Hand-over after the visit to the importer who supplies the discount chain.

They want a small round robot vacuum for hard floors: a cordless sweeper that a child or grandparent starts and forgets. The chain reopens prices every year, so they want 4.50 US dollars ex works now and 3% less each year. Volume is 200,000 a year.

What it must do:
- Pick up crumbs, hair and coarse sand indoors, and hold 30 g of dust. It is emptied without tools.
- Travel at 0.12 m/s or more until the battery is flat, and get away from walls and chair legs by itself.
- Run 30 minutes per charge. The pack artwork already says 3.7 V and 3 W.
- Charge in under 3 hours from a 5 V USB port, through their existing lead with its 2.5 x 0.7 mm barrel plug.
- Survive a hand or a cat: 40 N on top, over the rear, with nothing rubbing inside.
- Pass under furniture with a 65 mm gap, and lie ready to run in a carton 220 x 220 x 65 mm inside.
- Weigh no more than 300 g, for the air-freighted first lots.
- Look like the expensive scanning robots, with one metallic accent on top.

Their last sweeper came back with batteries put in the wrong way round. The user must not be able to do that here.

Our side: we are a plastics moulder with an assembly hall. We have no two-shot press, so hard and soft plastic can't be moulded in one tool. Assembly is by hand, with screwdrivers and simple arbor presses that have no depth control.

Please come back with a layout before the next price round.

The designer's answer:

**1. What the limits mean in newtons and amperes**

At 300 g the robot weighs 3 N, about half of it on the front wheels. I allow 0.3 N to roll it. At 3.7 V, 3 W is 0.81 A for everything. I give 0.5 A to suction and 0.3 A to travel and sweeping.

**2. Getting away from walls without a controller**

Two geared motors with bump switches and a controller would steer better, but the price rules them out. One motor drives a turret under the nose instead. An upright shaft passes through it and turns the axle through two equal mitre gears. Axle and turret feel the same torque, so whichever moves more easily moves.

- Rolling: 0.3 N x 11 mm = 3.3 mN m.
- Blocked: one tyre skids at 0.8 x 0.75 N = 0.6 N. With 11 (0.6 + F) = 13.2 (0.6 - F), F is 0.055 N and the turret swings at 7 mN m.

So it runs straight until something stops it, then swings until it can roll. The wheels sweep less than 40 mm in a 42 mm hole. Two free 28 mm wheels carry the rear.

**3. From 7,700 rpm to walking pace**

A 130-size motor lies flat, so the first stage is a bevel pair, 12 to 36. Two spur stages of 12 to 48 make 48 to 1, or 160 rpm. On 22 mm tyres that is 0.18 m/s. Torque is 0.55 mN m x 48 x 0.7 = 18 mN m, against 7 to swing plus about 3 for the brushes.

The mitre teeth are loaded most. Stalled, 80 mN m / 4.4 mm = 18 N acts on them, or 18 / (2.7 x 0.54 x 0.33) = 37 MPa. Acetal stands about 60 for a short time, so a stall must end soon. The drive motor's resettable fuse trips at 0.7 A; near an empty cell a stall draws only 0.65, so it must trip lower.

The turret turns on the 3 mm shaft in a sleeve 7 mm long with 0.1 mm play, which holds it within 1 degree of the shaft.

**4. Brushes that may jam**

Motors of their own would add two motors and their current. Gears would have to bridge 61 mm and would stall the drive on a carpet fringe. Two rubber bands do it: one from the shaft, one from an idler geared 1 to 1, so that the brushes turn inward in opposite ways. Pulley radii of 4.5 and 9 mm give 80 rpm. With 0.3 N in each strand, a band slips below 0.6 N x 9 mm = 5.4 mN m; I expect the brush to need 3.

**5. A fan under a dust tray**

A 54 mm impeller on edge doesn't fit in the 45.6 mm between floor and deck. So the fan motor stands upright at the rear, with impeller, filter and lid stacked above it. The impeller runs 0.8 mm under a hump in the tray. The casing round it opens from a 2 mm gap to 10 mm and leads to the rear grille.

I estimate 1.3 l/s. A duct as large as the 54 x 10 mm mouth (518 mm²) would carry it at 2.5 m/s, and coarse sand falls at about 4. The duct is therefore 38 x 5.6 mm at its foot: 1.3 l/s / 206 mm² = 6.3 m/s, and 5.5 at its wider top.

**6. 40 N on the lid**

The load acts 29.5 mm behind the rear axle, so the tail drops 4 mm and stands on the floor. Inside, the fan casing's wall rises from the base and carries the rear of the tray. I estimate that the hump sinks by just under half a millimetre of the 0.8.

**7. Emptying**

A lift-out bin would need seals at duct and fan that are opened each time, and would leave the 0.8 mm gap to chance. The tray stays fixed. The lid tilts up at a finger scoop and comes off, and the robot is tipped out. The filter is clipped in, so it stays. The lid's catch bends 0.5 mm on about 8 mm: 1.5 x 0.9 x 0.5 / 8² = 1% strain.

**8. A cell that can't go in backward**

A 14500 lithium-ion cell of 400 mAh lies across the middle, sleeved, with welded leads and a keyed plug, behind a screwed door. An 18650 would hold more, but at 65 mm it leaves no room for leads and bay walls between the brush wells, which stand 66.6 mm apart. Cell, motors and charging lead use three connector series, so none of them fits another's socket; only the two motors' plugs are alike, and one must change: swapped, a stalled drive would sit on the fan's fuse, which trips at 1.2 A. The charger gives 200 mA.

**9. Outside**

The body is 180 mm across and the bristles sweep 192. A lacquered 28 mm knob in an oval dish gives the scanner look and is the highest point, at 55 mm.

**Making**

- ABS, injection moulded: base, shell, tray, lid, grille, wheels, impeller. Walls are mostly 1.2 mm. Most tools open straight; slides are kept for the shell's charging hole, the lid's catch, the band grooves and the brush pulleys' barbs.
- Acetal: gears, gear case and brush pulleys, because they run greased without bushes.
- Soft nozzle with its floor scraper: a TPE piece of its own, trapped under the duct, as we can't mould two materials together.
- Turret shaft and axle: headed from steel wire and knurled, with shoulders or a collar, so that each pressed part stops in place on a press without depth control.
- Bought: two 130 motors, cell, switch, connectors, charging socket, bands, tufts, pins, screws.

**Assembly and service**

1. Press the pinion on the drive motor, the impeller on the fan motor, the output gear on the shaft, gear and wheels on the axle.
2. Fill the gear case and screw on its cover. Press on the belt gear, slide on the turret, press on its mitre gear, add the axle and cap, then the belt idler.
3. Fit rear wheels, cell and door to the base, then drive unit and fan.
4. Fit charging socket and board, and plug in. Six of the eight wires run through forks on the base, and the charging socket's two go straight to the board; none crosses a moving joint.
5. Drop in the brush pulleys, stretch on the bands, add button, nozzle, tray and grille.
6. Screw the knob to the shell from inside, then close the shell with six screws from below. Clip in the filter, fit the lid, click on the brushes.

Lid, filter and brushes come off by hand. One screw opens the cell bay, and six free the shell.

**Check against the brief**

- Carton and 65 mm gap: met, 192 mm across the bristles and 55 mm high.
- 300 g: met by estimate. The pieces add up to 266 g, which is 16 over my own 250 g budget.
- 0.12 m/s: met. At 3.0 V the motor turns 10,000 x 3.0 / 3.7 - 2,300 = 5,800 rpm, or 0.14 m/s.
- Leaving walls: to be tested. Below a friction of about 0.4 the turret swings almost as easily as it rolls, so the robot wanders on polished floors unless the drive tyres get a grippier rubber.
- 3.7 V, 3 W: met, 0.8 A x 3.7 V = 2.96 W.
- 30 minutes: to be tested. 400 mAh / 0.8 A is 30 minutes with no reserve, so the cell needs more capacity and the charger more current.
- Charging under 3 hours: to be tested; 2 hours at 200 mA plus the tail. The socket takes their plug.
- Crumbs, hair, sand: to be tested. Near an empty cell the air at the duct's top slows to about 4.4 m/s, barely enough for sand; the duct should be narrower.
- 30 g of dust: to be tested; the tray holds about 0.14 litre, so 30 g must pack to 0.21 g/ml. The importer has to name the dust.
- Emptied without tools: met, the lid's catch frees with about 5 N.
- 40 N: to be tested; the gap over the impeller is the weak spot. Sinking and the motor's 0.2 mm play under its hook leave about 0.1, so the hump must be stiffer.
- Cell reversed by the user: met, by the keyed plug.
- Scanner look: the lacquered knob gives it. Its copper-coloured paint has still to be specified as metallic.
- Price: not costed. Before the next price round it must be worked out against 4.50 dollars at 200,000 a year, and 3% less each year. One motor for travel, steering and sweeping, no sensors, rubber bands and mostly straight-pull moulds serve it.

design.py (build123d, millimetres) builds the pieces and their assembly, and ends with product, the parts list, where each made piece names the folder of its shop programs. Its other words: bodies: what moves as one, the first standing still; joins: how the copies of a body hold; joints: a tree, each at 0 in the pose drawn; after: joints that move first; holds_by: the pair that keeps a setting, or hand, or load; flexible: thin and springy; stops: copies that meet at the end of a range; couples: gears, screws, belts and cables; rolls: how it runs on the floor; cables: drawn only; order: each copy with the way it comes from, and how far; show: about six seconds of the product at work; comes_out: pulls right out; along: threaded on before the wire is fixed; limbs: a latch, tab or flap that bends as part of its piece; yearly: how many are made in a year; spec: the ratings, loads, sizes and flows of such a product; turn: leaves its place by turning; drives: what moves each axis; tools: tool points with their payload. Part 1 of 2:

FILE: design.py
"""A 180 mm bump-and-go sweeping robot. +y is forward, +x is its right side, the floor is z = 0."""
from functools import cache
from math import acos, atan, atan2, copysign, cos, degrees, dist, pi, radians, sin, tan

from build123d import *


def polar(centre, radius, angle):
    return (centre[0] + radius * cos(radians(angle)), centre[1] + radius * sin(radians(angle)))


def both(*points):
    """Each point and its twin on the left side."""
    return [(side * x, y) for x, y in points for side in (1, -1)]


CENTRE = (0, 0)

# Moulding and fits
WALL, THIN = 1.2, 1.0
DRAFT, DEEP_DRAFT = 1.0, 0.6
PIN_D, PRESS_D, RUN_D = 2.0, 1.97, 2.2  # steel pins and shaft ends, their press and running bores
SHAFT_D, SHAFT_PRESS_D, SHAFT_RUN_D = 3.0, 2.97, 3.2  # the same for the bodies of turret shaft and axle; all running bores are greased
COLLAR_D, COLLAR_T = 4.4, 0.8
SCREW_D, PILOT_D, CLEAR_D, BOSS_D, HEAD_ROOM_D = 2.3, 1.8, 2.6, 5.0, 5.0  # thread-forming screws
SCREW_L, KNOB_SCREW_L, PILOT_DEPTH = 8, 6, 7.6
LEAD_IN = 0.3

# Shell
BODY_R, SKIRT_Z = 90, 4
RIM_R, RIM_Z, CREST_R, CREST_Z = 89.5, 49, 83, 51.8
GROOVE_R, GROOVE_Z = (80.7, 82.7), 49.6
DECK_R, DECK_Z = 80.4, 52
UNDER_DECK_Z = DECK_Z - WALL
NOTCH_FLOOR, NOTCH_SLANT = ((82.6, 3.8), (82.1, 13)), 22
KNOB_AT, KNOB_D, KNOB_TOP = (0, 54.5), 28, 55
KNOB_KEYS, KNOB_KEY = both((9, 0)), (THIN, 4)  # keep it from turning
DISH_A, DISH_B, DISH_Z, DISH_BLEND = 33.3, 24.6, 48.5, 0.8
BUTTON_AT, BUTTON_D, BUTTON_TOP, BUTTON_ROUND = (24.3, 54.5), 13.5, 52.8, 2.5
BUTTON_TRAVEL, BUTTON_SPARE = 2, 0.5  # the switch's stroke, and the room left at both of its ends
SCOOP_W, SCOOP_R, SCOOP_DEPTH = 19, 11, 5
EXHAUST_W, EXHAUST_R, EXHAUST_TOP = 54, 87, 46
SLOT_PITCH, SLOT_W, SLOT_COUNT = 6.5, 2.3, 7
JACK_ANGLE, JACK_Z, JACK_HOLE_D = 67, 8.2, 3.8
CASE_SCREWS = both(*(polar(CENTRE, 82, angle) for angle in (50, -5, -60)))
TOWER_Z = 36  # where the shell's bosses stand on the base's towers

# Lid
LID_R, LID_FRONT, LID_FRONT_R, LID_CORNER_R, LID_GAP = 76.6, 11.4, 288, 5, 0.4
LID_BACK, LID_LIP = -76.4, 2  # the lip overhangs the catch, for a fingernail
LID_TAB_X, LID_TAB_Y, LID_TAB_GAP, HEEL_RAMP, TAB_CHEEK = (65, 71), (17.4, 23), 0.15, 20, 0.9
LID_PIVOT_Y, LID_TILT, LID_PULL = 14.4, 20, 40  # it tilts on the front edge of the tray's flange, and is then drawn out
CATCH_W, CATCH_T, CATCH_Z, CATCH_BARB, CATCH_RAMP, CATCH_BEND = 8, 0.9, 43.3, 0.5, 45, 4.5  # 1% of strain; it shuts with 3 N and frees with 5
CATCH_Y, CATCH_ROOT_R = LID_BACK + LID_LIP, 0.5
KEEPER_Y, KEEPER_W = CATCH_Y - 0.3, CATCH_W + 2

# Base
FLOOR_Z, BASE_RIM_Z, BASE_R = SKIRT_Z + WALL, 8.7, BODY_R - WALL - 0.25
TURRET_AT, TURRET_HOLE_D = (0, 52), 42
BRUSHES, WELL_D, WELL_Z, BRUSH_POST_Z = both((55, 26)), 41, 9.3, 38.5
REAR_WHEELS, REAR_D, REAR_W, REAR_PIN_L = both((58, -42)), 28, 9, 24
FINGER_X, FINGER_CREST = (8, 11), (0.7, REAR_D / 2 - 0.8)  # the fingers under a wheel's pin bend 0.3 on a length of 8, under 1% of strain
FAN_AT, FAN_SOCKET_Z, HOOK_W, HOOK_BARB, HOOK_PLAY = (0, -57), 20, 5, 0.8, 0.2
SOCKET_PLAY, CRUSH_D, CRUSH_X, CRUSH = 0.35, 1.2, 5.3, 0.05  # crush ribs, that much tight a side, centre and grip the fan motor in its socket
INLET_AT, INLET_L, INLET_W = (0, -3), 54, 10
BAY_AT, BAY_L, BAY_W, BAY_Z = (0, 18.3), 56, 15.2, 20.6
CELL_D, CELL_L, CELL_Z = 14.5, 51, 13  # IEC size 14500 with its tabs and sleeve
LEAD_WINDOW = (6.5, 8)  # in the bay's roof; the cell's plug passes through it
DOOR_SCREW, DOOR_EAR_D, DOOR_EAR_Z, DOOR_X, TONGUE_W = (32.5, 9), 7.4, 7.2, (-31.4, 29.4), 5
JACK_R, JACK_L, JACK_W = (79.3, 88.3), 9, 5  # socket for a 2.5 x 0.7 barrel plug
WIRE_D, WIRE_Z, SIDE_FORK, WELL_FORK, FRONT_FORK = 1.1, 9.7, (37, -8), (42, 26), (0, 81)
WIRE_NOTCH_X, WIRE_NOTCH = 10, (2.6, 1.3)  # where the fan's leads leave its casing

# Tray, filter and fan
TRAY_R, TRAY_FRONT, TRAY_BACK, TRAY_Z, TRAY_SCREW = 74.5, 8, -71, 30.6, (0, -16)
DUCT_AT, DUCT_L, DUCT_W, DUCT_TOP = (0, -1.5), 38, 5.6, 43  # 1.3 l/s rise in it at 5.5 to 6.3 m/s, and sand falls at 4
SCRAPER_L, SCRAPER_T = 50, 0.6
VOLUTE_FRONT, VOLUTE_R, OUTLET_W = 32, (30, 35), 51.4  # from the fan's axis; its right and left arcs: the gap grows from 2 to 10
HUMP_Z, EYE_D, BAR_X, KEEL_Z = 40, 25, (4, 5.4), 38.9
FILTER_AT, FILTER_L, FILTER_W, FILTER_Z, MESH_T = (0, -49.5), 54, 38, 45.5, 0.5
FILTER_RIB, FILTER_RIB_X, GRIP_W = (1, 1.6), 14, 10
CLIP_W, CLIP_T, CLIP_BARB, CLIP_BEND, FILTER_LIFT = 4, 0.9, 0.4, 4.5, 12  # the filter's two clips free with about 7 N
CLIP_X, CLIP_ROOT = BAR_X[0] - 0.2, WALL - FILTER_RIB[1]  # a clip's outer face at its root, and the root's height in the frame
IMPELLER_D, IMPELLER_Z, VANE_H, VANES = 54, 32.9, 5.3, 10

# 130-size motor, to the sizes of the FA-130 can
MOTOR_D, MOTOR_FLATS, MOTOR_L, MOTOR_SHAFT = 20.1, 15.1, 25, 6.5
MOTOR_NOSE, MOTOR_TAIL = (6.15, 1.6), (10, 2.3)  # diameter and length
MOTOR_PLAY = 0.1  # a side round the can in the gear case, and across the seats of its nose and tail
TERMINAL_X, TERMINAL_Z, TERMINAL_L = 2.5, -22.5, 2
FAN_SEAT_Z = FLOOR_Z + MOTOR_TAIL[1] + 0.2  # the can stands on a ledge, its tail clear of the floor
FAN_FACE_Z = FAN_SEAT_Z + MOTOR_L

# Gearing: 12 to 36, 12 to 48, 12 to 48, then 16 to 16 in the turret
MODULE, PINION, CROWN, WHEEL, SHIFT = 0.5, 12, 36, 48, 0.3
MITRE_MODULE, MITRE, BELT_MODULE, BELT_TEETH = 0.6, 16, 0.75, 20
PRESSURE_ANGLE, BACKLASH, FACE_W = 20, 0.05, 2.5  # backlash: off each tooth
CENTRES = MODULE * (PINION + WHEEL) / 2
WHEEL_WEB_D = MODULE * WHEEL - 4.5  # the 48-tooth wheels are thinned to a web inside their rims
REDUCTION_HUB_D = 8  # wider than the cover's thrust boss
REDUCTION_ANGLE, CROWN_ANGLE, MOTOR_ANGLE = 230, 190, 110
REDUCTION_AT = polar(TURRET_AT, CENTRES, REDUCTION_ANGLE)
CROWN_AT = polar(REDUCTION_AT, CENTRES, CROWN_ANGLE)
IDLER_AT = polar(TURRET_AT, BELT_MODULE * BELT_TEETH, 90)
MOTOR_OFFSET = 12.5  # from the crown gear's axis to the motor's face
PINION_NOSE, PINION_TOE, PINION_HEEL, PINION_BACK = 5.1, 6.7, 9.3, 10.5  # from the apex
CROWN_ROOM_R = 10.8  # the case's wall round the crown gear clears the pinion's heel with the motor's end float
CASE_Z, FOOT_Z, CASE_SPLIT, COVER_Z = 23, 29.3, 30.5, 35.8
GEAR_Z, UPPER_GEAR_Z, GEAR_TOP = 25.6, 29.1, 32
OUTPUT_WEB_Z = GEAR_Z + FACE_W - WALL  # the output gear is dished over the shaft's lower bearing
GEAR_PIN_Z, GEAR_PIN_L = 23.8, 10
CASE_FEET = [polar(TURRET_AT, 25, -50), polar(TURRET_AT, 25, 68), (-46.5, 52.5)]
COVER_SCREWS = [polar(TURRET_AT, 16.8, -32), polar(CROWN_AT, CROWN_ROOM_R + WALL + BOSS_D / 2, 215), polar(polar(CROWN_AT, 31, MOTOR_ANGLE), 13.7, MOTOR_ANGLE - 90)]
BELT_GEAR_Z, BELT_FACE_W, BELT_Z, PULLEY_TOP = 36.2, 3, 41, 42.7
BAND, SMALL_PULLEY_R, BRUSH_PULLEY_R = 1.2, 4.5, 9  # the band's section and pitch radii
IDLER_POST_D = 4.8

# Turret
DRIVE_D, DRIVE_W, DRIVE_X, AXLE_L = 22, 6, 13.2, 33
HUB_PROUD = 0.3  # of a wheel's hub, beyond its rim
AXLE_Z = DRIVE_D / 2
TURRET_R, TURRET_W, TURRET_CEILING = 14, 19.4, 19.2
SLEEVE_D, SLEEVE_BORE, SLEEVE_Z = 5.4, 3.1, (18.2, 25.2)  # the turret's greased bearing on the shaft; its top end takes the thrust
CAP_R, CAP_SCREWS = 5.8, [(0, 10.6), (0, -10.6)]
MITRE_TOE, MITRE_HEEL, MITRE_BACK, AXLE_GEAR_BACK = 3.4, 6.2, 7, 7.5  # from the apex; the gate on the axle gear's back clears the turret's wall
SHAFT_Z = AXLE_Z + MITRE_TOE
TYRE_T, TYRE_STRETCH, BEAD_W, BEAD_H = 2.2, 1.03, 1.6, 0.6

# Brushes: three pairs of tufts on each
BRUSH_R, TUFT_SPREAD, TUFT_FAN, BRUSH_POSES = 41, 41, 11, (31, 156.5)
TUFT_ANGLES = [pair + side * TUFT_SPREAD / 2 for pair in (0, 120, 240) for side in (-1, 1)]
HUB_D, HUB_Z = 26, (2, 8.2)
TUFT_ROOT, TUFT_D, TUFT_SLOPE = (9.5, 5.3), 2, 12  # radius and height of the root
TUFT_BEND = 1.85  # how far the floor bends the tips up
SPINDLE_D, SPINDLE_HOLLOW_Z = (5.7, 6.4), 15
PRONG_D, PRONG_FLATS, PRONG_SLIT, PRONG_BARB, PRONG_Z = 4.6, 3.2, 2.2, 0.45, 4.2

# Board
BOARD_AT, BOARD_SIZE, BOARD_CORNER, BOARD_Z, BOARD_T = (33, 55), (29, 32), 1.5, 21.5, 1.6
BOARD_TOP = BOARD_Z + BOARD_T
BOARD_SCREWS = [(26, 43.5), (43, 66.5)]
# JST headers: pitch, hole, length, width to each side of the pins, height, and height with the plug in
JST = {"XH": (2.5, 1.0, 7.4, (-3.4, 2.35), 7, 9.8), "PH": (2, 0.75, 5.9, (-2.8, 1.7), 6, 8), "ZH": (1.5, 0.73, 4.5, (-2.2, 1.3), 4.5, 5.6)}
# Series, place and turn. Cell, motors and charging lead each have a series of their own
SOCKETS = {"cell": ("XH", (44.1, 57.3), -90), "fan": ("PH", (44.6, 49.4), -90), "drive": ("PH", (26, 67.2), 0), "charge": ("ZH", (34, 67.2), 0)}
SWITCH_W, SWITCH_H, PLUNGER_D, PLUNGER_H = 8, 8.5, 3, 5
BUTTON_FOOT, BUTTON_FLANGE_Z = BOARD_TOP + SWITCH_H + BUTTON_TRAVEL + BUTTON_SPARE, DISH_Z - WALL - BUTTON_SPARE
SWITCH_PINS, SWITCH_HOLE_D = [(x, y) for y in (2.7, -2.7) for x in (-2.5, 0, 2.5)], 0.9


# ---------------------------------------------------------------- sketches and features

def discs(points, diameter):
    with BuildSketch() as sketch:
        with Locations(*points):
            Circle(diameter / 2)
    return sketch.sketch


def block(x, y, corner=0):
    """A rectangle that spans x and y."""
    with BuildSketch() as sketch:
        with Locations((sum(x) / 2, sum(y) / 2)):
            Rectangle(abs(x[1] - x[0]), abs(y[1] - y[0]))
        if corner:
            fillet(sketch.vertices(), corner)
    return sketch.sketch


def around(middle, size):
    return (middle - size / 2, middle + size / 2)


def oblong(at, length, width, grow=0):
    with BuildSketch() as sketch:
        with Locations(at):
            SlotOverall(length + 2 * grow, width + 2 * grow)
    return sketch.sketch


def strip(start, end, width):
    with BuildSketch() as sketch:
        with Locations(((start[0] + end[0]) / 2, (start[1] + end[1]) / 2)):
            Rectangle(dist(start, end), width, rotation=degrees(atan2(end[1] - start[1], end[0] - start[0])))
    return sketch.sketch


def outline(points, fillets=None):
    """A polygon; fillets: {corner's number: radius}."""
    with BuildSketch() as sketch:
        with BuildLine():
            Polyline(*points, close=True)
        make_face()
        for k, radius in (fillets or {}).items():
            fillet(sketch.vertices().sort_by_distance(points[k])[0], radius)
    return sketch.sketch


def wrap(circles):
    """The line that a band takes round circles (centre, radius), listed anticlockwise."""
    pairs = list(zip(circles, circles[1:] + circles[:1]))
    normals = [degrees(atan2(b[1] - a[1], b[0] - a[0]) - acos((r - s) / dist(a, b))) for (a, r), (b, s) in pairs]
    with BuildSketch() as sketch:
        with BuildLine():
            for ((a, r), (b, s)), arrive, leave in zip(pairs, normals[-1:] + normals, normals):
                ThreePointArc(polar(a, r, arrive), polar(a, r, arrive + (leave - arrive) % 360 / 2), polar(a, r, leave))
                Line(polar(a, r, leave), polar(b, s, leave))
        make_face()
    return sketch.sketch


def drafted(sketch, z0, z1, draft=0):
    """A sketch drawn out from z0 to z1; it narrows on the way by the draft."""
    solids = [Solid.extrude(face.moved(Pos(0, 0, z0)), (0, 0, z1 - z0)) for face in sketch.faces()]
    if draft:
        solids = [s.draft([f for f in s.faces() if abs(f.normal_at().Z) < 0.5], Plane.XY.offset(z0), draft * copysign(1, z1 - z0)) for s in solids]
    return solids


def pad(sketch, z0, z1, draft=0):
    add(drafted(sketch, z0, z1, draft))


def pocket(sketch, z0, z1, draft=0):
    add(drafted(sketch, z0, z1, draft), mode=Mode.SUBTRACT)


def trim(sketch, z0, z1, draft=0):
    add(drafted(sketch, z0, z1, draft), mode=Mode.INTERSECT)


def across(sketch, x0, x1):
    """A sketch in y and z, drawn out along x."""
    return [Plane.YZ * solid for solid in drafted(sketch, x0, x1)]


def turned(points, fillets=None):
    """A section in radius and z, revolved about z."""
    return Solid.revolve(Plane.XZ * outline(points, fillets).face(), 360, Axis.Z)


def bore(points, diameter, z0, z1):
    """Round holes from z0 to z1, with a lead-in at z0."""
    r, lead = diameter / 2, copysign(LEAD_IN, z1 - z0)
    with Locations(*points):
        add(turned([(0, z0), (r + LEAD_IN, z0), (r, z0 + lead), (r, z1), (0, z1)]), mode=Mode.SUBTRACT)


def lean(height, draft=DRAFT):
    return height * tan(radians(draft))


# ---------------------------------------------------------------- shell, lid and trim

def notches(grow=0):
    """The two side notches in plan."""
    (x0, y0), (x1, y1) = NOTCH_FLOOR
    with BuildSketch() as sketch:
        add(outline([(x0, y0), polar((x0, y0), 16, -NOTCH_SLANT), polar((x1, y1), 16, -NOTCH_SLANT), (x1, y1)]))
        if grow:
            offset(amount=grow, kind=Kind.INTERSECTION)
        mirror(about=Plane.YZ)
    return sketch.sketch


def lid_plan(grow=0):
    with BuildSketch() as sketch:
        Circle(LID_R + grow)
        with Locations((0, LID_FRONT + LID_FRONT_R)):
            Circle(LID_FRONT_R - grow, mode=Mode.SUBTRACT)
        fillet([v for v in sketch.vertices() if v.Y > LID_FRONT + 5], LID_CORNER_R + grow)
    return sketch.sketch


def lid_tabs(y=LID_TAB_Y, play=0):
    span = (LID_TAB_X[0] - play, LID_TAB_X[1] + play)
    return block(span, y) + block([-x for x in span], y)


def exhaust_plan(radius, width):
    """What lies behind the body's circle of that radius, over that width."""
    with BuildSketch() as sketch:
        add(block(around(0, width), (-BODY_R - 5, -BODY_R / 2)))
        Circle(radius, mode=Mode.SUBTRACT)
    return sketch.sketch


@cache
def shell_form(depth):
    """The shell as a solid, so deep under its outside: 0 is its skin, WALL the room in it."""
    low = SKIRT_Z - depth
    section = [(0, low), (BODY_R - depth, low), (RIM_R - depth, RIM_Z - 0.6 * depth), (CREST_R + 0.8 + 0.5 * depth, CREST_Z - 1.2 * depth), (CREST_R + depth, CREST_Z - 1.2 * depth),
               (GROOVE_R[1] + depth, GROOVE_Z - depth), (GROOVE_R[0] - depth, GROOVE_Z - depth), (DECK_R - depth, DECK_Z - depth), (0, DECK_Z - depth)]
    with BuildPart() as form:
        add(turned(section, None if depth else {7: 0.7}))
        pocket(notches(depth), low, CREST_Z + 1, -DEEP_DRAFT)
        # oval dish
        bowl = [(DISH_Z - depth, 7 - 0.2 * depth), (DISH_Z + 0.7 - 0.9 * depth, 3 - 0.5 * depth), (DISH_Z + 2 - 0.6 * depth, 0.9 - 0.9 * depth)]
        for z, inset in (*bowl, (DECK_Z + 0.3, -0.15 - 1.1 * depth)):
            with BuildSketch(Plane.XY.offset(z)):
                with Locations(KNOB_AT):
                    Ellipse(DISH_A - inset, DISH_B - inset)
        loft(ruled=True, mode=Mode.SUBTRACT)
        if not depth:
            fillet(form.faces().sort_by(Axis.Z).filter_by(Plane.XY).sort_by(SortBy.AREA)[-2].inner_wires()[0].edges(), DISH_BLEND)
        # the ring that centres the knob
        with Locations(KNOB_AT):
            inner, outer = BOSS_D + depth, KNOB_D / 2 - WALL - 0.15 - depth
            add(turned([(inner, DISH_Z - 2), (outer, DISH_Z - 2), (outer - 0.15, DECK_Z - depth), (inner + 0.15, DECK_Z - depth)]))
        # finger scoop
        with Locations((0, -LID_R, DECK_Z - SCOOP_DEPTH + SCOOP_R)):
            Sphere(SCOOP_R + depth, rotation=(0, 90, 0), mode=Mode.SUBTRACT)
    return form.part


def catch_gap():
    """The gap in the deck behind the lid, where the scoop begins."""
    return drafted(block(around(0, SCOOP_W), (-DECK_R + WALL + 0.3, -LID_R + 2)), GROOVE_Z + 0.3, DECK_Z + 1)


def exhaust_window():
    return drafted(exhaust_plan(EXHAUST_R, EXHAUST_W), SKIRT_Z - 1, DECK_Z + 1, -DEEP_DRAFT)


def exhaust_slots():
    with BuildSketch() as sketch:
        with Locations((0, -BODY_R)):
            with GridLocations(SLOT_PITCH, 0, SLOT_COUNT, 1):
                Rectangle(SLOT_W, 20)
        Circle(EXHAUST_R, mode=Mode.SUBTRACT)
    return sketch.sketch


def knob_keys(play=0):
    with BuildSketch() as sketch:
        with Locations(*KNOB_KEYS):
            Rectangle(*(size + play for size in KNOB_KEY))
    return sketch.sketch


@cache
def make_shell():
    with BuildPart() as room:
        add(shell_form(WALL))
        pocket(discs(CASE_SCREWS, BOSS_D), TOWER_Z, DECK_Z, -DEEP_DRAFT)  # screw bosses
        pocket(discs([BUTTON_AT], BUTTON_D + 2.8), DISH_Z - WALL, DECK_Z, -DRAFT)  # the button's guide
        pocket(exhaust_plan(EXHAUST_R - WALL - 0.4, EXHAUST_W + 2 * WALL + 1), EXHAUST_TOP, DECK_Z, -DRAFT)
        pocket(block(around(0, KEEPER_W), (-LID_R - LID_GAP - WALL, -LID_R + 1)), CATCH_Z, DECK_Z - SCOOP_DEPTH + 0.5, -DRAFT)  # keeper of the lid's catch
        pocket(discs(BRUSHES, SPINDLE_D[1]) - discs(BRUSHES, SPINDLE_D[1] - 2 * THIN), PULLEY_TOP + 0.6, DECK_Z, -DEEP_DRAFT)  # back the spindles when a brush is pushed on
        pocket(lid_tabs(around(LID_TAB_Y[1] + 0.55, THIN)), UNDER_DECK_Z - 1.5, DECK_Z)  # the lid's tabs stop here
        pocket(strip(polar(CENTRE, CREST_R + 2, JACK_ANGLE), polar(CENTRE, BODY_R + 1, JACK_ANGLE), 0.9), 2 * JACK_Z - FLOOR_Z + 0.05, DECK_Z, -DEEP_DRAFT)  # holds the charging socket down
    with BuildPart() as shell:
        add(shell_form(0))
        add(room.part, mode=Mode.SUBTRACT)
        pocket(lid_plan(LID_GAP), CATCH_Z - 2, DECK_Z + 1)
        add(catch_gap(), mode=Mode.SUBTRACT)
        heel, top = -LID_R - LID_GAP - 0.1, CATCH_Z + WALL  # the keeper's ledge reaches under the lid's lip
        add(across(outline([(heel, CATCH_Z), (KEEPER_Y, CATCH_Z), (KEEPER_Y, CATCH_Z + 0.3), (KEEPER_Y - 0.4, top), (heel, top)]), *around(0, KEEPER_W)))
        add(exhaust_window(), mode=Mode.SUBTRACT)
        bore(CASE_SCREWS, PILOT_D, TOWER_Z, TOWER_Z + PILOT_DEPTH)
        pocket(discs(CASE_SCREWS, PILOT_D), TOWER_Z + PILOT_DEPTH, GROOVE_Z - WALL, DRAFT)
        pocket(discs([KNOB_AT], CLEAR_D), DISH_Z - WALL, DISH_Z)
        with Locations(KNOB_AT):
            pocket(knob_keys(0.3), DECK_Z, UNDER_DECK_Z)
        pocket(discs([BUTTON_AT], BUTTON_D + 0.5), DISH_Z - WALL, DECK_Z, -DRAFT)
        with Locations(Rot(0, 0, JACK_ANGLE)):
            add(across(discs([(0, JACK_Z)], JACK_HOLE_D), BASE_R - 0.5, BODY_R + 1), mode=Mode.SUBTRACT)
    return shell.part


def tray_plan(grow=0):
    with BuildSketch() as sketch:
        Circle(TRAY_R + grow)
        add(block(around(0, 2 * BODY_R), (TRAY_BACK - grow, TRAY_FRONT + grow)), mode=Mode.INTERSECT)
        fillet([v for v in sketch.vertices() if v.Y > 1], LID_CORNER_R + grow)
    return sketch.sketch


@cache
def make_lid():
    face, point = CATCH_Y - lean(UNDER_DECK_Z - CATCH_Z), KEEPER_Y - CATCH_BARB
    crest = CATCH_Z - 0.05 - CATCH_BARB / tan(radians(CATCH_RAMP))
    neck, tip = crest + (face - point) / tan(radians(CATCH_RAMP)), crest - 1.3
    arm = [(CATCH_Y, UNDER_DECK_Z), (face, neck), (point, crest), (point, crest - 0.15), (face - 0.1, tip), (face + CATCH_T, tip), (CATCH_Y + CATCH_T, UNDER_DECK_Z)]
    root = [(CATCH_Y + CATCH_T + 1, UNDER_DECK_Z), (CATCH_Y + CATCH_T / 2, UNDER_DECK_Z + 0.5), (CATCH_Y - 1, UNDER_DECK_Z)]
    with BuildPart() as catch:
        add(across(outline(arm + root, {0: CATCH_ROOT_R, 6: CATCH_ROOT_R}), -CATCH_W, CATCH_W))
        trim(block(around(0, CATCH_W), (-BODY_R, 0)), DECK_Z, tip, DRAFT)
    (heel, toe), sole = LID_TAB_Y, UNDER_DECK_Z - LID_TAB_GAP - WALL
    tab = outline([(heel - (UNDER_DECK_Z - sole) / tan(radians(HEEL_RAMP)), UNDER_DECK_Z), (heel, sole), (toe, sole), (toe, UNDER_DECK_Z)])
    with BuildPart() as lid:
        pad(lid_plan() & block(around(0, 2 * BODY_R), (LID_BACK, BODY_R)), UNDER_DECK_Z, DECK_Z)
        chamfer(lid.faces().sort_by(Axis.Z)[-1].edges(), LEAD_IN)
        pad(tray_plan(-0.3) - tray_plan(-0.3 - WALL), UNDER_DECK_Z, UNDER_DECK_Z - 2.5, DRAFT)  # sealing lip
        for side in (1, -1):  # the tabs hook under the deck, and their ramped heels ride out over the tray
            add(across(tab, *(side * x for x in LID_TAB_X)))
        pocket(lid_tabs() - lid_plan(), UNDER_DECK_Z, UNDER_DECK_Z - LID_TAB_GAP)
        pocket(lid_tabs((TRAY_FRONT, toe), -TAB_CHEEK) & lid_plan(-WALL), UNDER_DECK_Z, sole)  # cored out, so that the lid's face doesn't sink
        add(catch.part)
    return lid.part


@cache
def make_knob():
    r, h = KNOB_D / 2, KNOB_TOP - DISH_Z
    with BuildPart() as knob:
        add(turned([(0, h), (r - lean(h), h), (r, 0), (r - WALL, 0), (r - WALL - lean(h), h - WALL), (0, h - WALL)], {1: 0.6, 4: 0.4}))
        pad(discs([CENTRE], BOSS_D - 0.4), 0, h - WALL, -DRAFT)
        pad(knob_keys(), h - WALL, UNDER_DECK_Z - DISH_Z)
        bore([CENTRE], PILOT_D, 0, h - WALL + 0.1)
    return knob.part


@cache
def make_button():
    """Its origin is the foot of the stem."""
    r, top, flange = BUTTON_D / 2, BUTTON_TOP - BUTTON_FOOT, BUTTON_FLANGE_Z - BUTTON_FOOT
    seat = PLUNGER_H - BUTTON_TRAVEL - BUTTON_SPARE
    with BuildPart() as button:
        add(turned([(0, top), (r - lean(5), top), (r, flange), (r + 1, flange), (r + 1, flange - THIN), (r - WALL, flange - THIN), (r - WALL - lean(5), top - WALL), (0, top - WALL)], {1: BUTTON_ROUND, 6: BUTTON_ROUND - WALL}))
        pad(discs([CENTRE], PLUNGER_D + 2.5), 0, top - WALL, -DEEP_DRAFT)  # stem
        pocket(discs([CENTRE], PLUNGER_D - 0.8), seat, top - WALL, DEEP_DRAFT)
        bore([CENTRE], PLUNGER_D + 0.2, 0, seat)
    return button.part


@cache
def grille_form(depth):
    """The grille as a solid, so deep under its outside. It is open toward the fan."""
    face = [(BODY_R - 0.15 - depth, SKIRT_Z), (RIM_R - 0.15 - depth, EXHAUST_TOP - 0.1 - depth)]
    with BuildPart() as form:
        add(turned([(TRAY_R, SKIRT_Z), *face, (TRAY_R, face[1][1] + lean(15) * (-1 if depth else 1))]))
        trim(block(around(0, EXHAUST_W - 0.4 - 2 * depth), (-BODY_R - 1, -BODY_R / 2)), 0, DECK_Z)
    return form.part


@cache
def make_grille():
    half, back = EXHAUST_W / 2 - 0.2, BASE_R - 0.4
    with BuildPart() as roof:  # it closes the fan's casing behind the tray
        with BuildSketch(Plane.XZ.offset(BODY_R - 1)):
            add(block((-VOLUTE_R[1] - THIN, half + THIN), (HUMP_Z, HUMP_Z + THIN + 0.35)))
        extrude(amount=-24, taper=DEEP_DRAFT)
        plate = discs([CENTRE], 2 * (RIM_R - 0.4)) & block((-half, half), (-BODY_R, 0))
        trim(discs([CENTRE], 2 * back) + plate - tray_plan(THIN), 0, DECK_Z)
    with BuildPart() as grille:
        add(grille_form(0))
        add(grille_form(THIN + 0.1), mode=Mode.SUBTRACT)
        pocket(discs([CENTRE], 2 * (EXHAUST_R - WALL - 0.4)), 0, DECK_Z)
        pocket(discs([CENTRE], 2 * (back - THIN)), 0, EXHAUST_TOP - WALL - 0.2)
        pocket(discs([CENTRE], 2 * (BASE_R + 0.2)), 0, BASE_RIM_Z)
        # wings behind the shell's wall
        pad((exhaust_plan(back - THIN, 2 * half + 6) & discs([CENTRE], 2 * back)) - block((-half + THIN, half - THIN), (-BODY_R, 0)), BASE_RIM_Z, EXHAUST_TOP - WALL - 0.4)
        pocket(exhaust_slots(), BASE_RIM_Z + 2, TRAY_Z - 5)
        pocket(exhaust_slots(), TRAY_Z - 3, EXHAUST_TOP + 1)
        add(roof.part)
    return grille.part


# ---------------------------------------------------------------- tray, filter, nozzle and fan

def hump_plan(grow=0):
    """The volute. It widens anticlockwise from its tongue at the right rear, and opens on the grille."""
    with BuildSketch() as sketch:
        for side, radius in zip((1, -1), VOLUTE_R):
            add(discs([(FAN_AT[0], FAN_AT[1] + VOLUTE_FRONT - radius)], 2 * (radius + grow)) & block((0, side * BODY_R), (-2 * BODY_R, 0)))
        add(block(around(0, OUTLET_W + 2 * grow), (-2 * BODY_R, FAN_AT[1])))
    return sketch.sketch


def duct_plan(grow=0):
    return oblong(DUCT_AT, DUCT_L, DUCT_W, grow)


def filter_plan(grow=0, at=CENTRE):
    return oblong(at, FILTER_L, FILTER_W, grow)


def eye_bars(y):
    return block(BAR_X, y) + block([-x for x in BAR_X], y)


@cache
def tray_room():
    """Where the dust lies, with the bore of the duct and the fan's eye."""
    floor = TRAY_Z + THIN
    eye = (discs([FAN_AT], EYE_D) & filter_plan(-0.3, FILTER_AT)) - eye_bars(around(FAN_AT[1], 2 * EYE_D))  # two bars keep fingers off the impeller
    with BuildPart() as room:
        pad(tray_plan(), UNDER_DECK_Z, floor, DRAFT)
        pocket(hump_plan(THIN), floor, HUMP_Z + THIN, DRAFT)
        pocket(filter_plan(THIN, FILTER_AT) - filter_plan(0, FILTER_AT), FILTER_Z, HUMP_Z + THIN, -DRAFT)
        pocket(duct_plan(THIN + 0.4), DUCT_TOP, floor, -DEEP_DRAFT)
        pad(duct_plan(), FLOOR_Z + THIN, DUCT_TOP, -DEEP_DRAFT)
        pad(eye, HUMP_Z, HUMP_Z + THIN)
        pad(discs([TRAY_SCREW], CLEAR_D), TRAY_Z, floor)
    return room.part


@cache
def make_tray():
    with BuildSketch() as flange:
        Circle(DECK_R - WALL - 0.3)
        add(block(around(0, 2 * BODY_R), (-BODY_R, LID_PIVOT_Y)), mode=Mode.INTERSECT)
        add(lid_tabs((TRAY_FRONT + 2 * THIN, BODY_R), THIN), mode=Mode.SUBTRACT)  # lanes for the lid's tabs
        add(block(around(0, SCOOP_W + 5), (-BODY_R, TRAY_BACK - THIN - 0.3)), mode=Mode.SUBTRACT)
    with BuildPart() as tray:
        pad(tray_plan(THIN), UNDER_DECK_Z, TRAY_Z, DRAFT)
        pocket(hump_plan(), TRAY_Z, HUMP_Z, DRAFT)
        pad(flange.sketch, UNDER_DECK_Z - THIN, UNDER_DECK_Z)
        pad(duct_plan(THIN), FLOOR_Z + THIN, TRAY_Z, -DEEP_DRAFT)
        pad(eye_bars(around(FILTER_AT[1], CLIP_W)), HUMP_Z, KEEL_Z)  # the filter's clips hook under these
        pad(discs([TRAY_SCREW], BOSS_D + 2.4), TRAY_Z, TRAY_Z - WALL)
        bore([TRAY_SCREW], BOSS_D + 0.3, TRAY_Z - WALL, TRAY_Z)
        add(tray_room(), mode=Mode.SUBTRACT)
    return tray.part


def filter_clip(side):
    root, hold = CLIP_ROOT, KEEL_Z - FILTER_Z
    face, point = CLIP_X + lean(root - hold), BAR_X[0] + CLIP_BARB
    crest = hold - 0.05 - CLIP_BARB
    section = [(CLIP_X, root), (face, crest + point - face), (point, crest), (point, crest - 0.15), (face, crest - 1.1), (face - CLIP_T, crest - 1.1), (CLIP_X - CLIP_T, root)]
    with BuildPart() as clip:
        extrude(Plane.XZ * outline([(side * x, z) for x, z in section]), amount=CLIP_W, both=True)
        trim(block(around(0, FILTER_L), around(0, CLIP_W)), root, crest - 2, DRAFT)
    return clip.part


@cache
def make_filter_frame():
    """It clips into the fan's eye, either way round. Its two grips reach up to the lid, which keeps it down."""
    width, depth = FILTER_RIB
    rim = filter_plan(THIN) - filter_plan(-0.3)
    with BuildSketch() as ribs:
        with Locations(*both((CLIP_X - width / 2, 0), (FILTER_RIB_X, 0))):
            Rectangle(width, FILTER_W)
        Rectangle(2 * CLIP_X, WALL)
        add(filter_plan(-WALL), mode=Mode.INTERSECT)
    with BuildPart() as frame:
        pad(filter_plan(THIN) - filter_plan(-3), 0, WALL)
        pad(ribs.sketch, WALL, WALL - depth)
        pad(filter_plan(-0.15) - filter_plan(-0.15 - WALL), 0, -2.5, DRAFT)
        pad(rim, WALL, WALL + MESH_T)
        pad(rim & block(around(0, 2 * FILTER_L), around(0, GRIP_W)), WALL + MESH_T, UNDER_DECK_Z - 0.2 - FILTER_Z, DRAFT)
        for side in (1, -1):
            add(filter_clip(side))
    return frame.part


@cache
def make_filter_mesh():
    with BuildPart() as mesh:
        pad(filter_plan(-0.5), 0, MESH_T)
    return mesh.part


@cache
def make_nozzle():
    """The inlet's soft mouth, with a socket for the duct. The scraper hangs free behind the throat, wipes the floor, and folds back at an edge."""
    flange, back = FLOOR_Z + THIN, DUCT_AT[1] - DUCT_W / 2 - 0.1
    with BuildPart() as nozzle:
        pad(oblong(INLET_AT, INLET_L, INLET_W, THIN) - oblong(INLET_AT, INLET_L, INLET_W), FLOOR_Z, SKIRT_Z - 1, DRAFT)
        pad(oblong(INLET_AT, INLET_L, INLET_W, THIN + 2), FLOOR_Z, flange)
        pad(duct_plan(2 * THIN + 0.2), flange, flange + 2.5, DRAFT)
        pocket(duct_plan(THIN + 0.02), flange, flange + 2.5, -3)
        pocket(duct_plan(), FLOOR_Z, flange)
        pad(block(around(0, SCRAPER_L), (back - SCRAPER_T, back)), 0, FLOOR_Z, -DEEP_DRAFT)
    return nozzle.part


@cache
def make_impeller():
    r, floor = IMPELLER_D / 2, FAN_FACE_Z + MOTOR_NOSE[1] + 0.5 - IMPELLER_Z
    end = FAN_FACE_Z + MOTOR_SHAFT - IMPELLER_Z
    with BuildSketch() as vane:  # curved backward, for an anticlockwise run
        with BuildLine():
            ThreePointArc(polar(CENTRE, 13, 0), polar(CENTRE, 20, -12), polar(CENTRE, r - 0.9, -30))
            offset(amount=0.65)
        make_face()
    with BuildPart() as impeller:
        add(turned([(0, floor), (9.6, floor), (11.6, 0), (r, 0), (r, THIN), (12, THIN), (10, floor + WALL), (2.6, floor + WALL), (2.5, end + THIN), (0, end + THIN)]))
        with PolarLocations(0, VANES):
            pad(vane.sketch, THIN, THIN + VANE_H, 1.5)
        bore([CENTRE], PRESS_D, floor, end)
    return impeller.part


# ---------------------------------------------------------------- base and cell bay

def motor_plan(grow=0):
    with BuildSketch() as sketch:
        Circle(MOTOR_D / 2 + grow)
        Rectangle(2 * MOTOR_D, MOTOR_FLATS + 2 * grow, mode=Mode.INTERSECT)
    return sketch.sketch


def door_plan(grow=0):
    with BuildSketch() as sketch:
        add(block((DOOR_X[0] - grow, DOOR_X[1] + grow), around(BAY_AT[1], BAY_W + 2.4 + 2 * grow), 1 + grow))
        add(discs([DOOR_SCREW], DOOR_EAR_D + 2 * grow))
        add(strip(DOOR_SCREW, polar(DOOR_SCREW, 6, 140), DOOR_EAR_D - 1 + 2 * grow))
    return sketch.sketch


def hood_form(grow):
    """The room of a rear wheel, about the wheel's place on the floor."""
    axle, r = REAR_D / 2, TRAY_Z - WALL - REAR_D / 2 + grow
    half, edge = REAR_W / 2 + 2 + grow, 2.2 + 0.6 * grow
    section = [(r, -half + edge), (r - edge, -half), (0, -half), (0, half), (r - edge, half), (r, half - edge)]
    with BuildPart() as form:
        add(Pos(0, 0, axle) * Rot(0, 90, 0) * turned(section))
        pocket(discs([CENTRE], 4 * r), axle, -r)
        pad(outline([(z, side * y) for side in (1, -1) for y, z in (section[1::-1] + section[:3:-1])[::side]]), axle, SKIRT_Z, -DRAFT)
        trim(block(around(0, REAR_W + 2.4 + 2 * grow), around(0, 2 * REAR_D)), SKIRT_Z, TRAY_Z + 1, DEEP_DRAFT)
    return form.part


def pin_fingers():
    """Four free fingers that rise from the floor beside a rear wheel's hood, and close under its pin."""
    (throat, crest), slot = FINGER_CREST, PIN_D / 2 + 0.12
    section = [(slot, FLOOR_Z), (slot - 0.07, crest - 1.6), (throat, crest), (throat + 0.6, crest + 0.6), (slot + 0.85, crest + 0.6), (slot + 1.3, FLOOR_Z)]
    with BuildPart() as fingers:
        for edge in (1, -1):
            add(across(outline([(edge * y, z) for y, z in section]), -REAR_PIN_L, REAR_PIN_L))
        trim(block(FINGER_X, around(0, REAR_D)) + block([-x for x in FINGER_X], around(0, REAR_D)), FLOOR_Z, REAR_D, DEEP_DRAFT)
    return fingers.part


@cache
def fan_casing():
    """The volute's wall from the base's floor up. The tray stands on it, and behind the tray the grille's roof."""
    with BuildPart() as wall:
        pad((hump_plan(0.9) - hump_plan()) & discs([CENTRE], 2 * BASE_R - WALL - 0.8), HUMP_Z, FLOOR_Z, -DEEP_DRAFT)
        pocket(discs([CENTRE], 3 * BODY_R) - discs([CENTRE], 2 * EXHAUST_R), BASE_RIM_Z, HUMP_Z, -DEEP_DRAFT)
        pocket(tray_plan(THIN + 0.2), UNDER_DECK_Z, TRAY_Z, DRAFT)
        pocket(block(around(WIRE_NOTCH_X, WIRE_NOTCH[0]), (FAN_AT[1], 0)), TRAY_Z, TRAY_Z - WIRE_NOTCH[1])
    return wall.part


def base_posts():
    """Places and heights of the posts under the gear case, the board and the tray."""
    return [(CASE_FEET, FOOT_Z), (BOARD_SCREWS, BOARD_Z), ([TRAY_SCREW], TRAY_Z)]


def hook_window():
    """The window under the barb that keeps the fan motor in its socket."""
    y = FAN_AT[1] - MOTOR_FLATS / 2
    return drafted(block(around(0, HOOK_W + 1), (y - 0.7, y + 2.4)), SKIRT_Z, FAN_FACE_Z + HOOK_PLAY, DEEP_DRAFT)


def fan_hook():
    y, hold = FAN_AT[1] - MOTOR_FLATS / 2, FAN_FACE_Z + HOOK_PLAY
    top = hold + 1.3
    barb = [(y + HOOK_BARB, hold), (y + HOOK_BARB, hold + 0.3), (y - 0.2, top)]
    with BuildPart() as hook:
        add(across(outline([(y - 2.1, FLOOR_Z), (y, FLOOR_Z), (y, hold), *barb, (y - 1.4, top)]), -HOOK_W, HOOK_W))
        trim(block(around(0, HOOK_W), (-BODY_R, 0)), FLOOR_Z, top, DEEP_DRAFT)
    return hook.part


def tongue_window():
    return drafted(block((DOOR_X[0] - 2, DOOR_X[0] + 1.6), around(BAY_AT[1], TONGUE_W + 0.5)), FLOOR_Z, WELL_Z + 2, -DRAFT)


@cache
def base_pockets():
    """All that is sunk into the base from below."""
    with BuildPart() as pockets:
        pad(discs(BRUSHES, WELL_D), SKIRT_Z, WELL_Z, 2)
        with Locations(*REAR_WHEELS):
            add(hood_form(0))
            pad(block(around(0, REAR_PIN_L + 0.6), around(0, PIN_D + 0.3)), SKIRT_Z, REAR_D / 2 + PIN_D / 2, DEEP_DRAFT)
        pad(discs(CASE_SCREWS, HEAD_ROOM_D + 0.6), SKIRT_Z, TOWER_Z - WALL, DEEP_DRAFT)
        for places, top in base_posts():
            pad(discs(places, BOSS_D - 1.8), SKIRT_Z, top - PILOT_DEPTH - WALL, DEEP_DRAFT)
        # cell bay, with two stop ribs at each end
        pad(block(around(0, BAY_L), around(BAY_AT[1], BAY_W)), BAY_Z, SKIRT_Z, -DEEP_DRAFT)
        for side in (1, -1):
            for edge in (1, -1):
                pocket(block(around(side * (CELL_L / 2 + 0.8), THIN), (BAY_AT[1] + edge * (LEAD_WINDOW[1] / 2 + 0.5), BAY_AT[1] + edge * BAY_W)), CELL_Z - 3, BAY_Z, -DEEP_DRAFT)
        pad(door_plan(0.2), SKIRT_Z, FLOOR_Z)
        pad(block((DOOR_X[0] + 1, 1 - BAY_L / 2), around(BAY_AT[1], TONGUE_W + 0.3)), FLOOR_Z, FLOOR_Z + WALL + 0.3)
        pad(discs([DOOR_SCREW], DOOR_EAR_D + 0.3), FLOOR_Z, DOOR_EAR_Z)
    return pockets.part

@cache
def make_base():
    plate = discs([CENTRE], 2 * BASE_R) - notches(WALL + 0.25)
    inside = discs([CENTRE], 2 * (BASE_R - WALL)) - notches(2 * WALL + 0.25)
    ribs = [((-86, -16), (86, -16)), ((-52, -33), (52, -33)), *(((x, -16), (x, -33)) for x in (-40, 40)), *(((x, -16), (x, 5)) for x in (-55, 55)),
            *((polar(TURRET_AT, TURRET_HOLE_D / 2, a), polar(TURRET_AT, 48, a)) for a in (12, 168))]
    with BuildPart() as base:
        pad(plate, SKIRT_Z, BASE_RIM_Z, DRAFT)
        pocket(inside, BASE_RIM_Z, FLOOR_Z, DRAFT)
        for start, end in ribs:
            pad(strip(start, end, 0.9), FLOOR_Z, FLOOR_Z + 2.5)
        pad(discs([TURRET_AT], TURRET_HOLE_D + 2 * WALL), FLOOR_Z, BASE_RIM_Z, DRAFT)
        pad(discs(BRUSHES, WELL_D + 2 * WALL), FLOOR_Z, WELL_Z + WALL, 2)
        pad(discs(BRUSHES, SPINDLE_D[1] + 2.3), BRUSH_POST_Z, WELL_Z + WALL, -DEEP_DRAFT)
        with Locations(*REAR_WHEELS):
            add(hood_form(WALL))
            for side in (1, -1):  # end stops of the pin
                pad(block(around(side * (REAR_PIN_L / 2 + 0.8), WALL + 0.3), around(0, PIN_D + 2.4)), FLOOR_Z, REAR_D / 2 + PIN_D / 2, DEEP_DRAFT)
        add(fan_casing())
        pad(discs(CASE_SCREWS, HEAD_ROOM_D + 2.9), FLOOR_Z, TOWER_Z + 1, DEEP_DRAFT)
        for places, top in base_posts():
            pad(discs(places, BOSS_D), top, FLOOR_Z, -DEEP_DRAFT)
        pad(door_plan(0.2 + WALL), FLOOR_Z, FLOOR_Z + WALL)
        pad(block(around(0, BAY_L + 2 * WALL), around(BAY_AT[1], BAY_W + 2 * WALL), WALL), BAY_Z + WALL, FLOOR_Z, -DEEP_DRAFT)
        pad(discs([DOOR_SCREW], DOOR_EAR_D + 2.6), FLOOR_Z, DOOR_EAR_Z + WALL, DRAFT)
        pad(discs([DOOR_SCREW], BOSS_D), DOOR_EAR_Z + WALL, DOOR_EAR_Z + PILOT_DEPTH + WALL, DRAFT)
        # the fan motor's socket, slotted for its terminals
        with Locations(FAN_AT):
            pad(motor_plan(SOCKET_PLAY + THIN), FAN_SOCKET_Z, FLOOR_Z, -DEEP_DRAFT)
            pocket(motor_plan(SOCKET_PLAY), FAN_SOCKET_Z, FAN_SEAT_Z, DEEP_DRAFT)
            pocket(motor_plan(-0.9), FAN_SEAT_Z, FLOOR_Z, 3)
            pocket(block(around(0, 2 * TERMINAL_X + 2.6), (0, MOTOR_D / 2 + 2)), FAN_SEAT_Z, FAN_SOCKET_Z, -DRAFT)
            r, off = CRUSH_D / 2, CRUSH_D / 2 - CRUSH
            with Locations(*both((MOTOR_D / 2 + off, 0), (CRUSH_X, MOTOR_FLATS / 2 + off), (CRUSH_X, -MOTOR_FLATS / 2 - off))):
                add(turned([(0, FAN_SEAT_Z), (r, FAN_SEAT_Z), (r, FAN_SOCKET_Z - 1.5), (r / 4, FAN_SOCKET_Z - 0.3), (0, FAN_SOCKET_Z - 0.3)]))
        add(fan_hook())
        add(hook_window(), mode=Mode.SUBTRACT)
        # the charging socket's pocket
        with Locations(Rot(0, 0, JACK_ANGLE)):
            pad(block((JACK_R[0] - WALL, BASE_R - 0.5), around(0, JACK_W + 2 * WALL)), FLOOR_Z, JACK_Z)
            pocket(block((JACK_R[0] - 0.1, BODY_R), around(0, JACK_W + 0.2)), FLOOR_Z, BASE_RIM_Z, -DRAFT)
        for at, turn, foot in ((SIDE_FORK, 0, FLOOR_Z), (WELL_FORK, 0, WELL_Z + WALL), (FRONT_FORK, 90, FLOOR_Z)):
            pad(discs([polar(at, 2.2, turn + half) for half in (0, 180)], 2), foot, foot + 8, DEEP_DRAFT)
        add(base_pockets(), mode=Mode.SUBTRACT)
        with Locations(*REAR_WHEELS):
            add(pin_fingers())
        # openings and bores
        pocket(discs([TURRET_AT], TURRET_HOLE_D), SKIRT_Z, BASE_RIM_Z, -DRAFT)
        pocket(oblong(INLET_AT, INLET_L, INLET_W, THIN + 0.12), SKIRT_Z, FLOOR_Z)
        add(tongue_window(), mode=Mode.SUBTRACT)
        with Locations(*BRUSHES):
            low, high = (d / 2 + 0.125 for d in SPINDLE_D)
            add(turned([(0, WELL_Z), (low, WELL_Z), (high, BRUSH_POST_Z - LEAD_IN), (high + LEAD_IN, BRUSH_POST_Z), (0, BRUSH_POST_Z)]), mode=Mode.SUBTRACT)
        bore(CASE_SCREWS, BOSS_D + 0.25, TOWER_Z + 1, TOWER_Z)
        pocket(discs(CASE_SCREWS, CLEAR_D), TOWER_Z, TOWER_Z - WALL)
        for places, top in base_posts():
            bore(places, PILOT_D, top, top - PILOT_DEPTH)
        bore([DOOR_SCREW], PILOT_D, DOOR_EAR_Z, DOOR_EAR_Z + PILOT_DEPTH)
        pocket(block((BAY_L / 2 - LEAD_WINDOW[0], BAY_L / 2), around(BAY_AT[1], LEAD_WINDOW[1])), BAY_Z, BAY_Z + WALL)
    return base.part


@cache
def make_cell_door():
    tongue = around(BAY_AT[1], TONGUE_W)
    with BuildPart() as door:
        pad(door_plan(), SKIRT_Z, FLOOR_Z)
        pad(discs([DOOR_SCREW], DOOR_EAR_D - 0.1), FLOOR_Z, DOOR_EAR_Z)
        pocket(discs([DOOR_SCREW], HEAD_ROOM_D), SKIRT_Z, DOOR_EAR_Z - WALL)
        pocket(discs([DOOR_SCREW], CLEAR_D), DOOR_EAR_Z - WALL, DOOR_EAR_Z)
        pad(block((DOOR_X[0], DOOR_X[0] + WALL), tongue), FLOOR_Z, FLOOR_Z + WALL)
        pad(block((DOOR_X[0] - 1.6, DOOR_X[0]), tongue), FLOOR_Z + 0.2, FLOOR_Z + WALL)
        for x in (-15, 15):  # ribs under the cell
            pad(block(around(x, THIN), around(BAY_AT[1], 8)), FLOOR_Z, CELL_Z - CELL_D / 2)
    return door.part


# ---------------------------------------------------------------- gears

def flank(module, teeth, shift):
    """Radius and half angle of an involute tooth at its root, and at three points up its flank."""
    alpha, pitch = radians(PRESSURE_ANGLE), module * teeth / 2
    base, root, tip = pitch * cos(alpha), pitch - module * (1.25 - shift), pitch + module * (shift + (0.9 if shift > 0 else 1))
    involute = lambda a: tan(a) - a
    half = (pi / 2 + 2 * shift * tan(alpha) - BACKLASH / module) / teeth + involute(alpha)
    start = max(base, root)
    return [(r, degrees(half - involute(acos(min(1, base / r))))) for r in (root, start, (start + tip) / 2, tip)]


def toothed(teeth, points):
    """A gear's outline, with a tooth on +x."""
    root, start, middle, tip = points
    at = lambda point, side, k=0: polar(CENTRE, point[0], 360 * k / teeth + side * point[1])
    with BuildLine() as tooth:
        for side in (-1, 1):
            if start != root:
                Line(at(root, side), at(start, side))
            ThreePointArc(at(start, side), at(middle, side), at(tip, side))
        ThreePointArc(at(tip, -1), at(tip, 0), at(tip, 1))
        ThreePointArc(at(root, 1), at(root, 0, 0.5), at(root, -1, 1))
    return Face(Wire([edge.rotate(Axis.Z, 360 * k / teeth) for k in range(teeth) for edge in tooth.edges()])).fix()


def spur(module, teeth, shift=0):
    return toothed(teeth, flank(module, teeth, shift))


def bevel(module, teeth, mate, shift, toe, heel):
    """Straight bevel teeth that run to an apex at the origin, from z = -toe to z = -heel."""
    cone = atan(teeth / mate)
    pitch, height = module * teeth / 2, module * mate / 2
    rays = [(r * cos(cone) / (height - (r - pitch / cos(cone)) * sin(cone)), half / cos(cone)) for r, half in flank(module, teeth / cos(cone), shift)]
    return Solid.make_loft([(Pos(0, 0, -z) * toothed(teeth, [(slope * z, half) for slope, half in rays])).face().outer_wire() for z in (heel, toe)], ruled=True)


@cache
def make_motor_pinion():
    """It is pressed on until the shaft stands on the floor of its bore."""
    with BuildPart() as pinion:
        add(bevel(MODULE, PINION, CROWN, SHIFT, PINION_TOE, PINION_HEEL))
        pad(discs([CENTRE], 4.4), -PINION_HEEL, -PINION_BACK)
        pad(discs([CENTRE], 3.6), -PINION_TOE, -PINION_NOSE)
        bore([CENTRE], PRESS_D, -PINION_BACK, MOTOR_SHAFT - MOTOR_OFFSET)
    return pinion.part


@cache
def make_crown_gear():
    """Its origin is the apex, on the motor's axis."""
    low = GEAR_Z - CASE_SPLIT
    with BuildPart() as gear:
        add(bevel(MODULE, CROWN, PINION, -SHIFT, 2, -low))
        trim(discs([CENTRE], MODULE * CROWN + 0.4), low - 1, 0)
        pad(spur(MODULE, PINION, SHIFT), -2, GEAR_TOP - CASE_SPLIT)
        bore([CENTRE], RUN_D, low, GEAR_TOP - CASE_SPLIT)
    return gear.part


@cache
def make_reduction_gear():
    low = UPPER_GEAR_Z - GEAR_Z
    with BuildPart() as gear:
        pad(spur(MODULE, PINION, SHIFT), 0, low)
        pad(spur(MODULE, WHEEL, -SHIFT), low, low + FACE_W)
        pocket(discs([CENTRE], WHEEL_WEB_D) - discs([CENTRE], REDUCTION_HUB_D), low + WALL, low + FACE_W)
        pad(discs([CENTRE], REDUCTION_HUB_D), low + FACE_W, GEAR_TOP - GEAR_Z)
        bore([CENTRE], RUN_D, 0, GEAR_TOP - GEAR_Z)
    return gear.part


@cache
def make_output_gear():
    web, top = OUTPUT_WEB_Z - GEAR_Z, GEAR_TOP - COLLAR_T - GEAR_Z
    with BuildPart() as gear:
        pad(spur(MODULE, WHEEL, -SHIFT), 0, FACE_W)
        pocket(discs([CENTRE], WHEEL_WEB_D), 0, web)
        pad(discs([CENTRE], 4.8), FACE_W, top)
        bore([CENTRE], SHAFT_PRESS_D, top, web)
    return gear.part


def mitre_gear(back, hole, mouth, end):
    """Its bore has the lead-in at mouth; both ends of it are measured from the apex."""
    with BuildPart() as gear:
        add(bevel(MITRE_MODULE, MITRE, MITRE, 0, MITRE_TOE, MITRE_HEEL))
        trim(discs([CENTRE], MITRE_MODULE * MITRE + 1), -back, 0)
        pad(discs([CENTRE], hole + 3), -MITRE_HEEL, -back)
        bore([CENTRE], hole, -mouth, -end)
    return gear.part


@cache
def make_mitre_gear():
    return mitre_gear(MITRE_BACK, PRESS_D, MITRE_BACK, MITRE_TOE)


@cache
def make_axle_gear():
    return mitre_gear(AXLE_GEAR_BACK, SHAFT_PRESS_D, MITRE_TOE, AXLE_GEAR_BACK)


def groove(radius, z):
    """A pulley's groove for the band, as points of its section from below."""
    root, flange = radius - BAND / 2, radius + 1
    return [(flange, z - BAND / 2 - 0.25), (root, z - BAND / 2 - 0.05), (root, z + BAND / 2 + 0.05), (flange, z + BAND / 2 + 0.25)]


def belt_gear(hole, draft=0):
    width, top = BELT_FACE_W, PULLEY_TOP - BELT_GEAR_Z
    with BuildPart() as gear:
        pad(spur(BELT_MODULE, BELT_TEETH), 0, width)
        add(turned([(0, width), (SMALL_PULLEY_R + 1, width), *groove(SMALL_PULLEY_R, BELT_Z - BELT_GEAR_Z), (SMALL_PULLEY_R + 1, top), (0, top)]))
        pocket(discs([CENTRE], BELT_MODULE * BELT_TEETH - 4.5) - discs([CENTRE], hole + 2 * WALL), 0, width - WALL)
        add(turned([(0, 0), (hole / 2 + LEAD_IN, 0), (hole / 2, LEAD_IN), (hole / 2 - lean(top, draft), top), (0, top)]), mode=Mode.SUBTRACT)
    return gear.part


@cache
def make_belt_gear():
    return belt_gear(PRESS_D)


@cache
def make_belt_idler():
    return belt_gear(IDLER_POST_D + 0.25, DEEP_DRAFT)


def steel_pin(length, end=0.2):
    with BuildPart() as pin:
        Cylinder(PIN_D / 2, length, align=(Align.CENTER, Align.CENTER, Align.MIN))
        chamfer(pin.edges().filter_by(GeomType.CIRCLE), end)
    return pin.part


def shaft_section(ends, shoulders, collar=None):
    """A shaft with thinner ends, and a collar that stops at that height. What is pressed on stands against a shoulder or the collar,
    and the middle gear's bore clears the knurl of the end that it passes."""
    r, body, rim, end = PIN_D / 2, SHAFT_D / 2, COLLAR_D / 2, 0.2
    ring = [(body, collar - COLLAR_T), (rim, collar - COLLAR_T), (rim, collar), (body, collar)] if collar else []
    return [(0, ends[0]), (r - end, ends[0]), (r, ends[0] + end), (r, shoulders[0]), (body, shoulders[0]), *ring,
            (body, shoulders[1]), (r, shoulders[1]), (r, ends[1] - end), (r - end, ends[1]), (0, ends[1])]


SHAFT_STEPS = ((SHAFT_Z, PULLEY_TOP), (AXLE_Z + MITRE_BACK, BELT_GEAR_Z), GEAR_TOP)
AXLE_STEPS = (around(0, AXLE_L), around(0, 2 * (DRIVE_X - HUB_PROUD) - DRIVE_W), MITRE_TOE)


@cache
def make_turret_shaft():
    # The knurls under its three gears, like those of the axle, are drawn plain
    with BuildPart() as shaft:
        add(turned(shaft_section(*SHAFT_STEPS)))
    return shaft.part


@cache
def make_axle():
    with BuildPart() as axle:
        add(turned(shaft_section(*AXLE_STEPS)))
    return axle.part


# ---------------------------------------------------------------- gear case and turret

MOTOR_FRAME = Pos(*CROWN_AT) * Rot(0, 0, MOTOR_ANGLE)  # x runs from the crown gear along the motor


def case_plan(grow=0):
    wheel = MODULE * WHEEL / 2 + 1.2
    return wrap([(REDUCTION_AT, wheel + grow), (TURRET_AT, wheel + grow), (IDLER_AT, 3.5 + grow), (CROWN_AT, CROWN_ROOM_R + grow)])


def cradle_plan(grow=0):
    return MOTOR_FRAME * block((MOTOR_OFFSET - 0.15 - grow, MOTOR_OFFSET + MOTOR_L + 0.15 + grow), around(0, MOTOR_D + 2 * (MOTOR_PLAY + grow)), grow)


def case_half(outside):
    """One half of the gear case, from the split to the level of its flat outside."""
    way = copysign(1, outside - CASE_SPLIT)
    flat = CASE_SPLIT + way * (MOTOR_FLATS / 2 + MOTOR_PLAY)
    with BuildPart() as half:
        pad(case_plan(WALL), CASE_SPLIT, outside, DRAFT)
        pad(cradle_plan(WALL), CASE_SPLIT, flat + way * WALL, DRAFT)
        pocket(case_plan() - cradle_plan(WALL), CASE_SPLIT, outside - way * WALL, DRAFT)
        pocket(cradle_plan(), CASE_SPLIT, flat, DRAFT)
        with Locations(MOTOR_FRAME):
            add(across(discs([(0, CASE_SPLIT)], MOTOR_NOSE[0] + MOTOR_PLAY), MOTOR_OFFSET - 3.5, MOTOR_OFFSET + 1), mode=Mode.SUBTRACT)
            add(across(discs([(0, CASE_SPLIT)], MOTOR_TAIL[0] + MOTOR_PLAY), MOTOR_OFFSET + MOTOR_L - 1, MOTOR_OFFSET + MOTOR_L + 3), mode=Mode.SUBTRACT)
    return half.part


def ears(places, diameter):
    """Lugs from the gear case's wall out to those places."""
    body = case_plan(WALL / 2) + cradle_plan(WALL / 2)
    with BuildSketch() as sketch:
        for place in places:
            near = body.closest_points(Vector(place))[0]
            inner = polar(place, dist(place, (near.X, near.Y)) + 3, degrees(atan2(near.Y - place[1], near.X - place[0])))
            add(discs([place], diameter))
            add(strip(place, inner, diameter))
        add(body, mode=Mode.SUBTRACT)
    return sketch.sketch


@cache
def make_gear_case():
    floor, seat = CASE_Z + WALL, GEAR_Z - 0.1
    with BuildPart() as case:
        add(case_half(CASE_Z))
        pad(ears(COVER_SCREWS, BOSS_D), CASE_SPLIT, CASE_Z, DRAFT)
        pad(ears(CASE_FEET, BOSS_D + 2.6), CASE_SPLIT, FOOT_Z - WALL)
        pad(ears(CASE_FEET, WALL) - discs(CASE_FEET, BOSS_D + 1), FOOT_Z - WALL, CASE_Z, DRAFT)  # gussets
        bore(CASE_FEET, BOSS_D + 0.25, FOOT_Z - WALL, FOOT_Z)
        pocket(discs(CASE_FEET, CLEAR_D), FOOT_Z, CASE_SPLIT)
        pad(discs([REDUCTION_AT, CROWN_AT], 4.6), floor, seat)
        pad(discs([TURRET_AT], SLEEVE_D + 0.6 + 2 * WALL), floor, OUTPUT_WEB_Z - 0.1)  # the shaft's lower bearing, with room under it for the turret's sleeve
        bore([TURRET_AT], SLEEVE_D + 0.6, CASE_Z, SLEEVE_Z[1])
        bore([TURRET_AT], SHAFT_RUN_D, OUTPUT_WEB_Z - 0.1, SLEEVE_Z[1])
        bore([REDUCTION_AT, CROWN_AT], PIN_D + 0.05, seat, GEAR_PIN_Z)
        bore(COVER_SCREWS, PILOT_D, CASE_SPLIT, CASE_Z)
    return case.part


def terminal_window():
    return MOTOR_FRAME * block(around(MOTOR_OFFSET - TERMINAL_Z, 4), around(0, 2 * TERMINAL_X + 3))
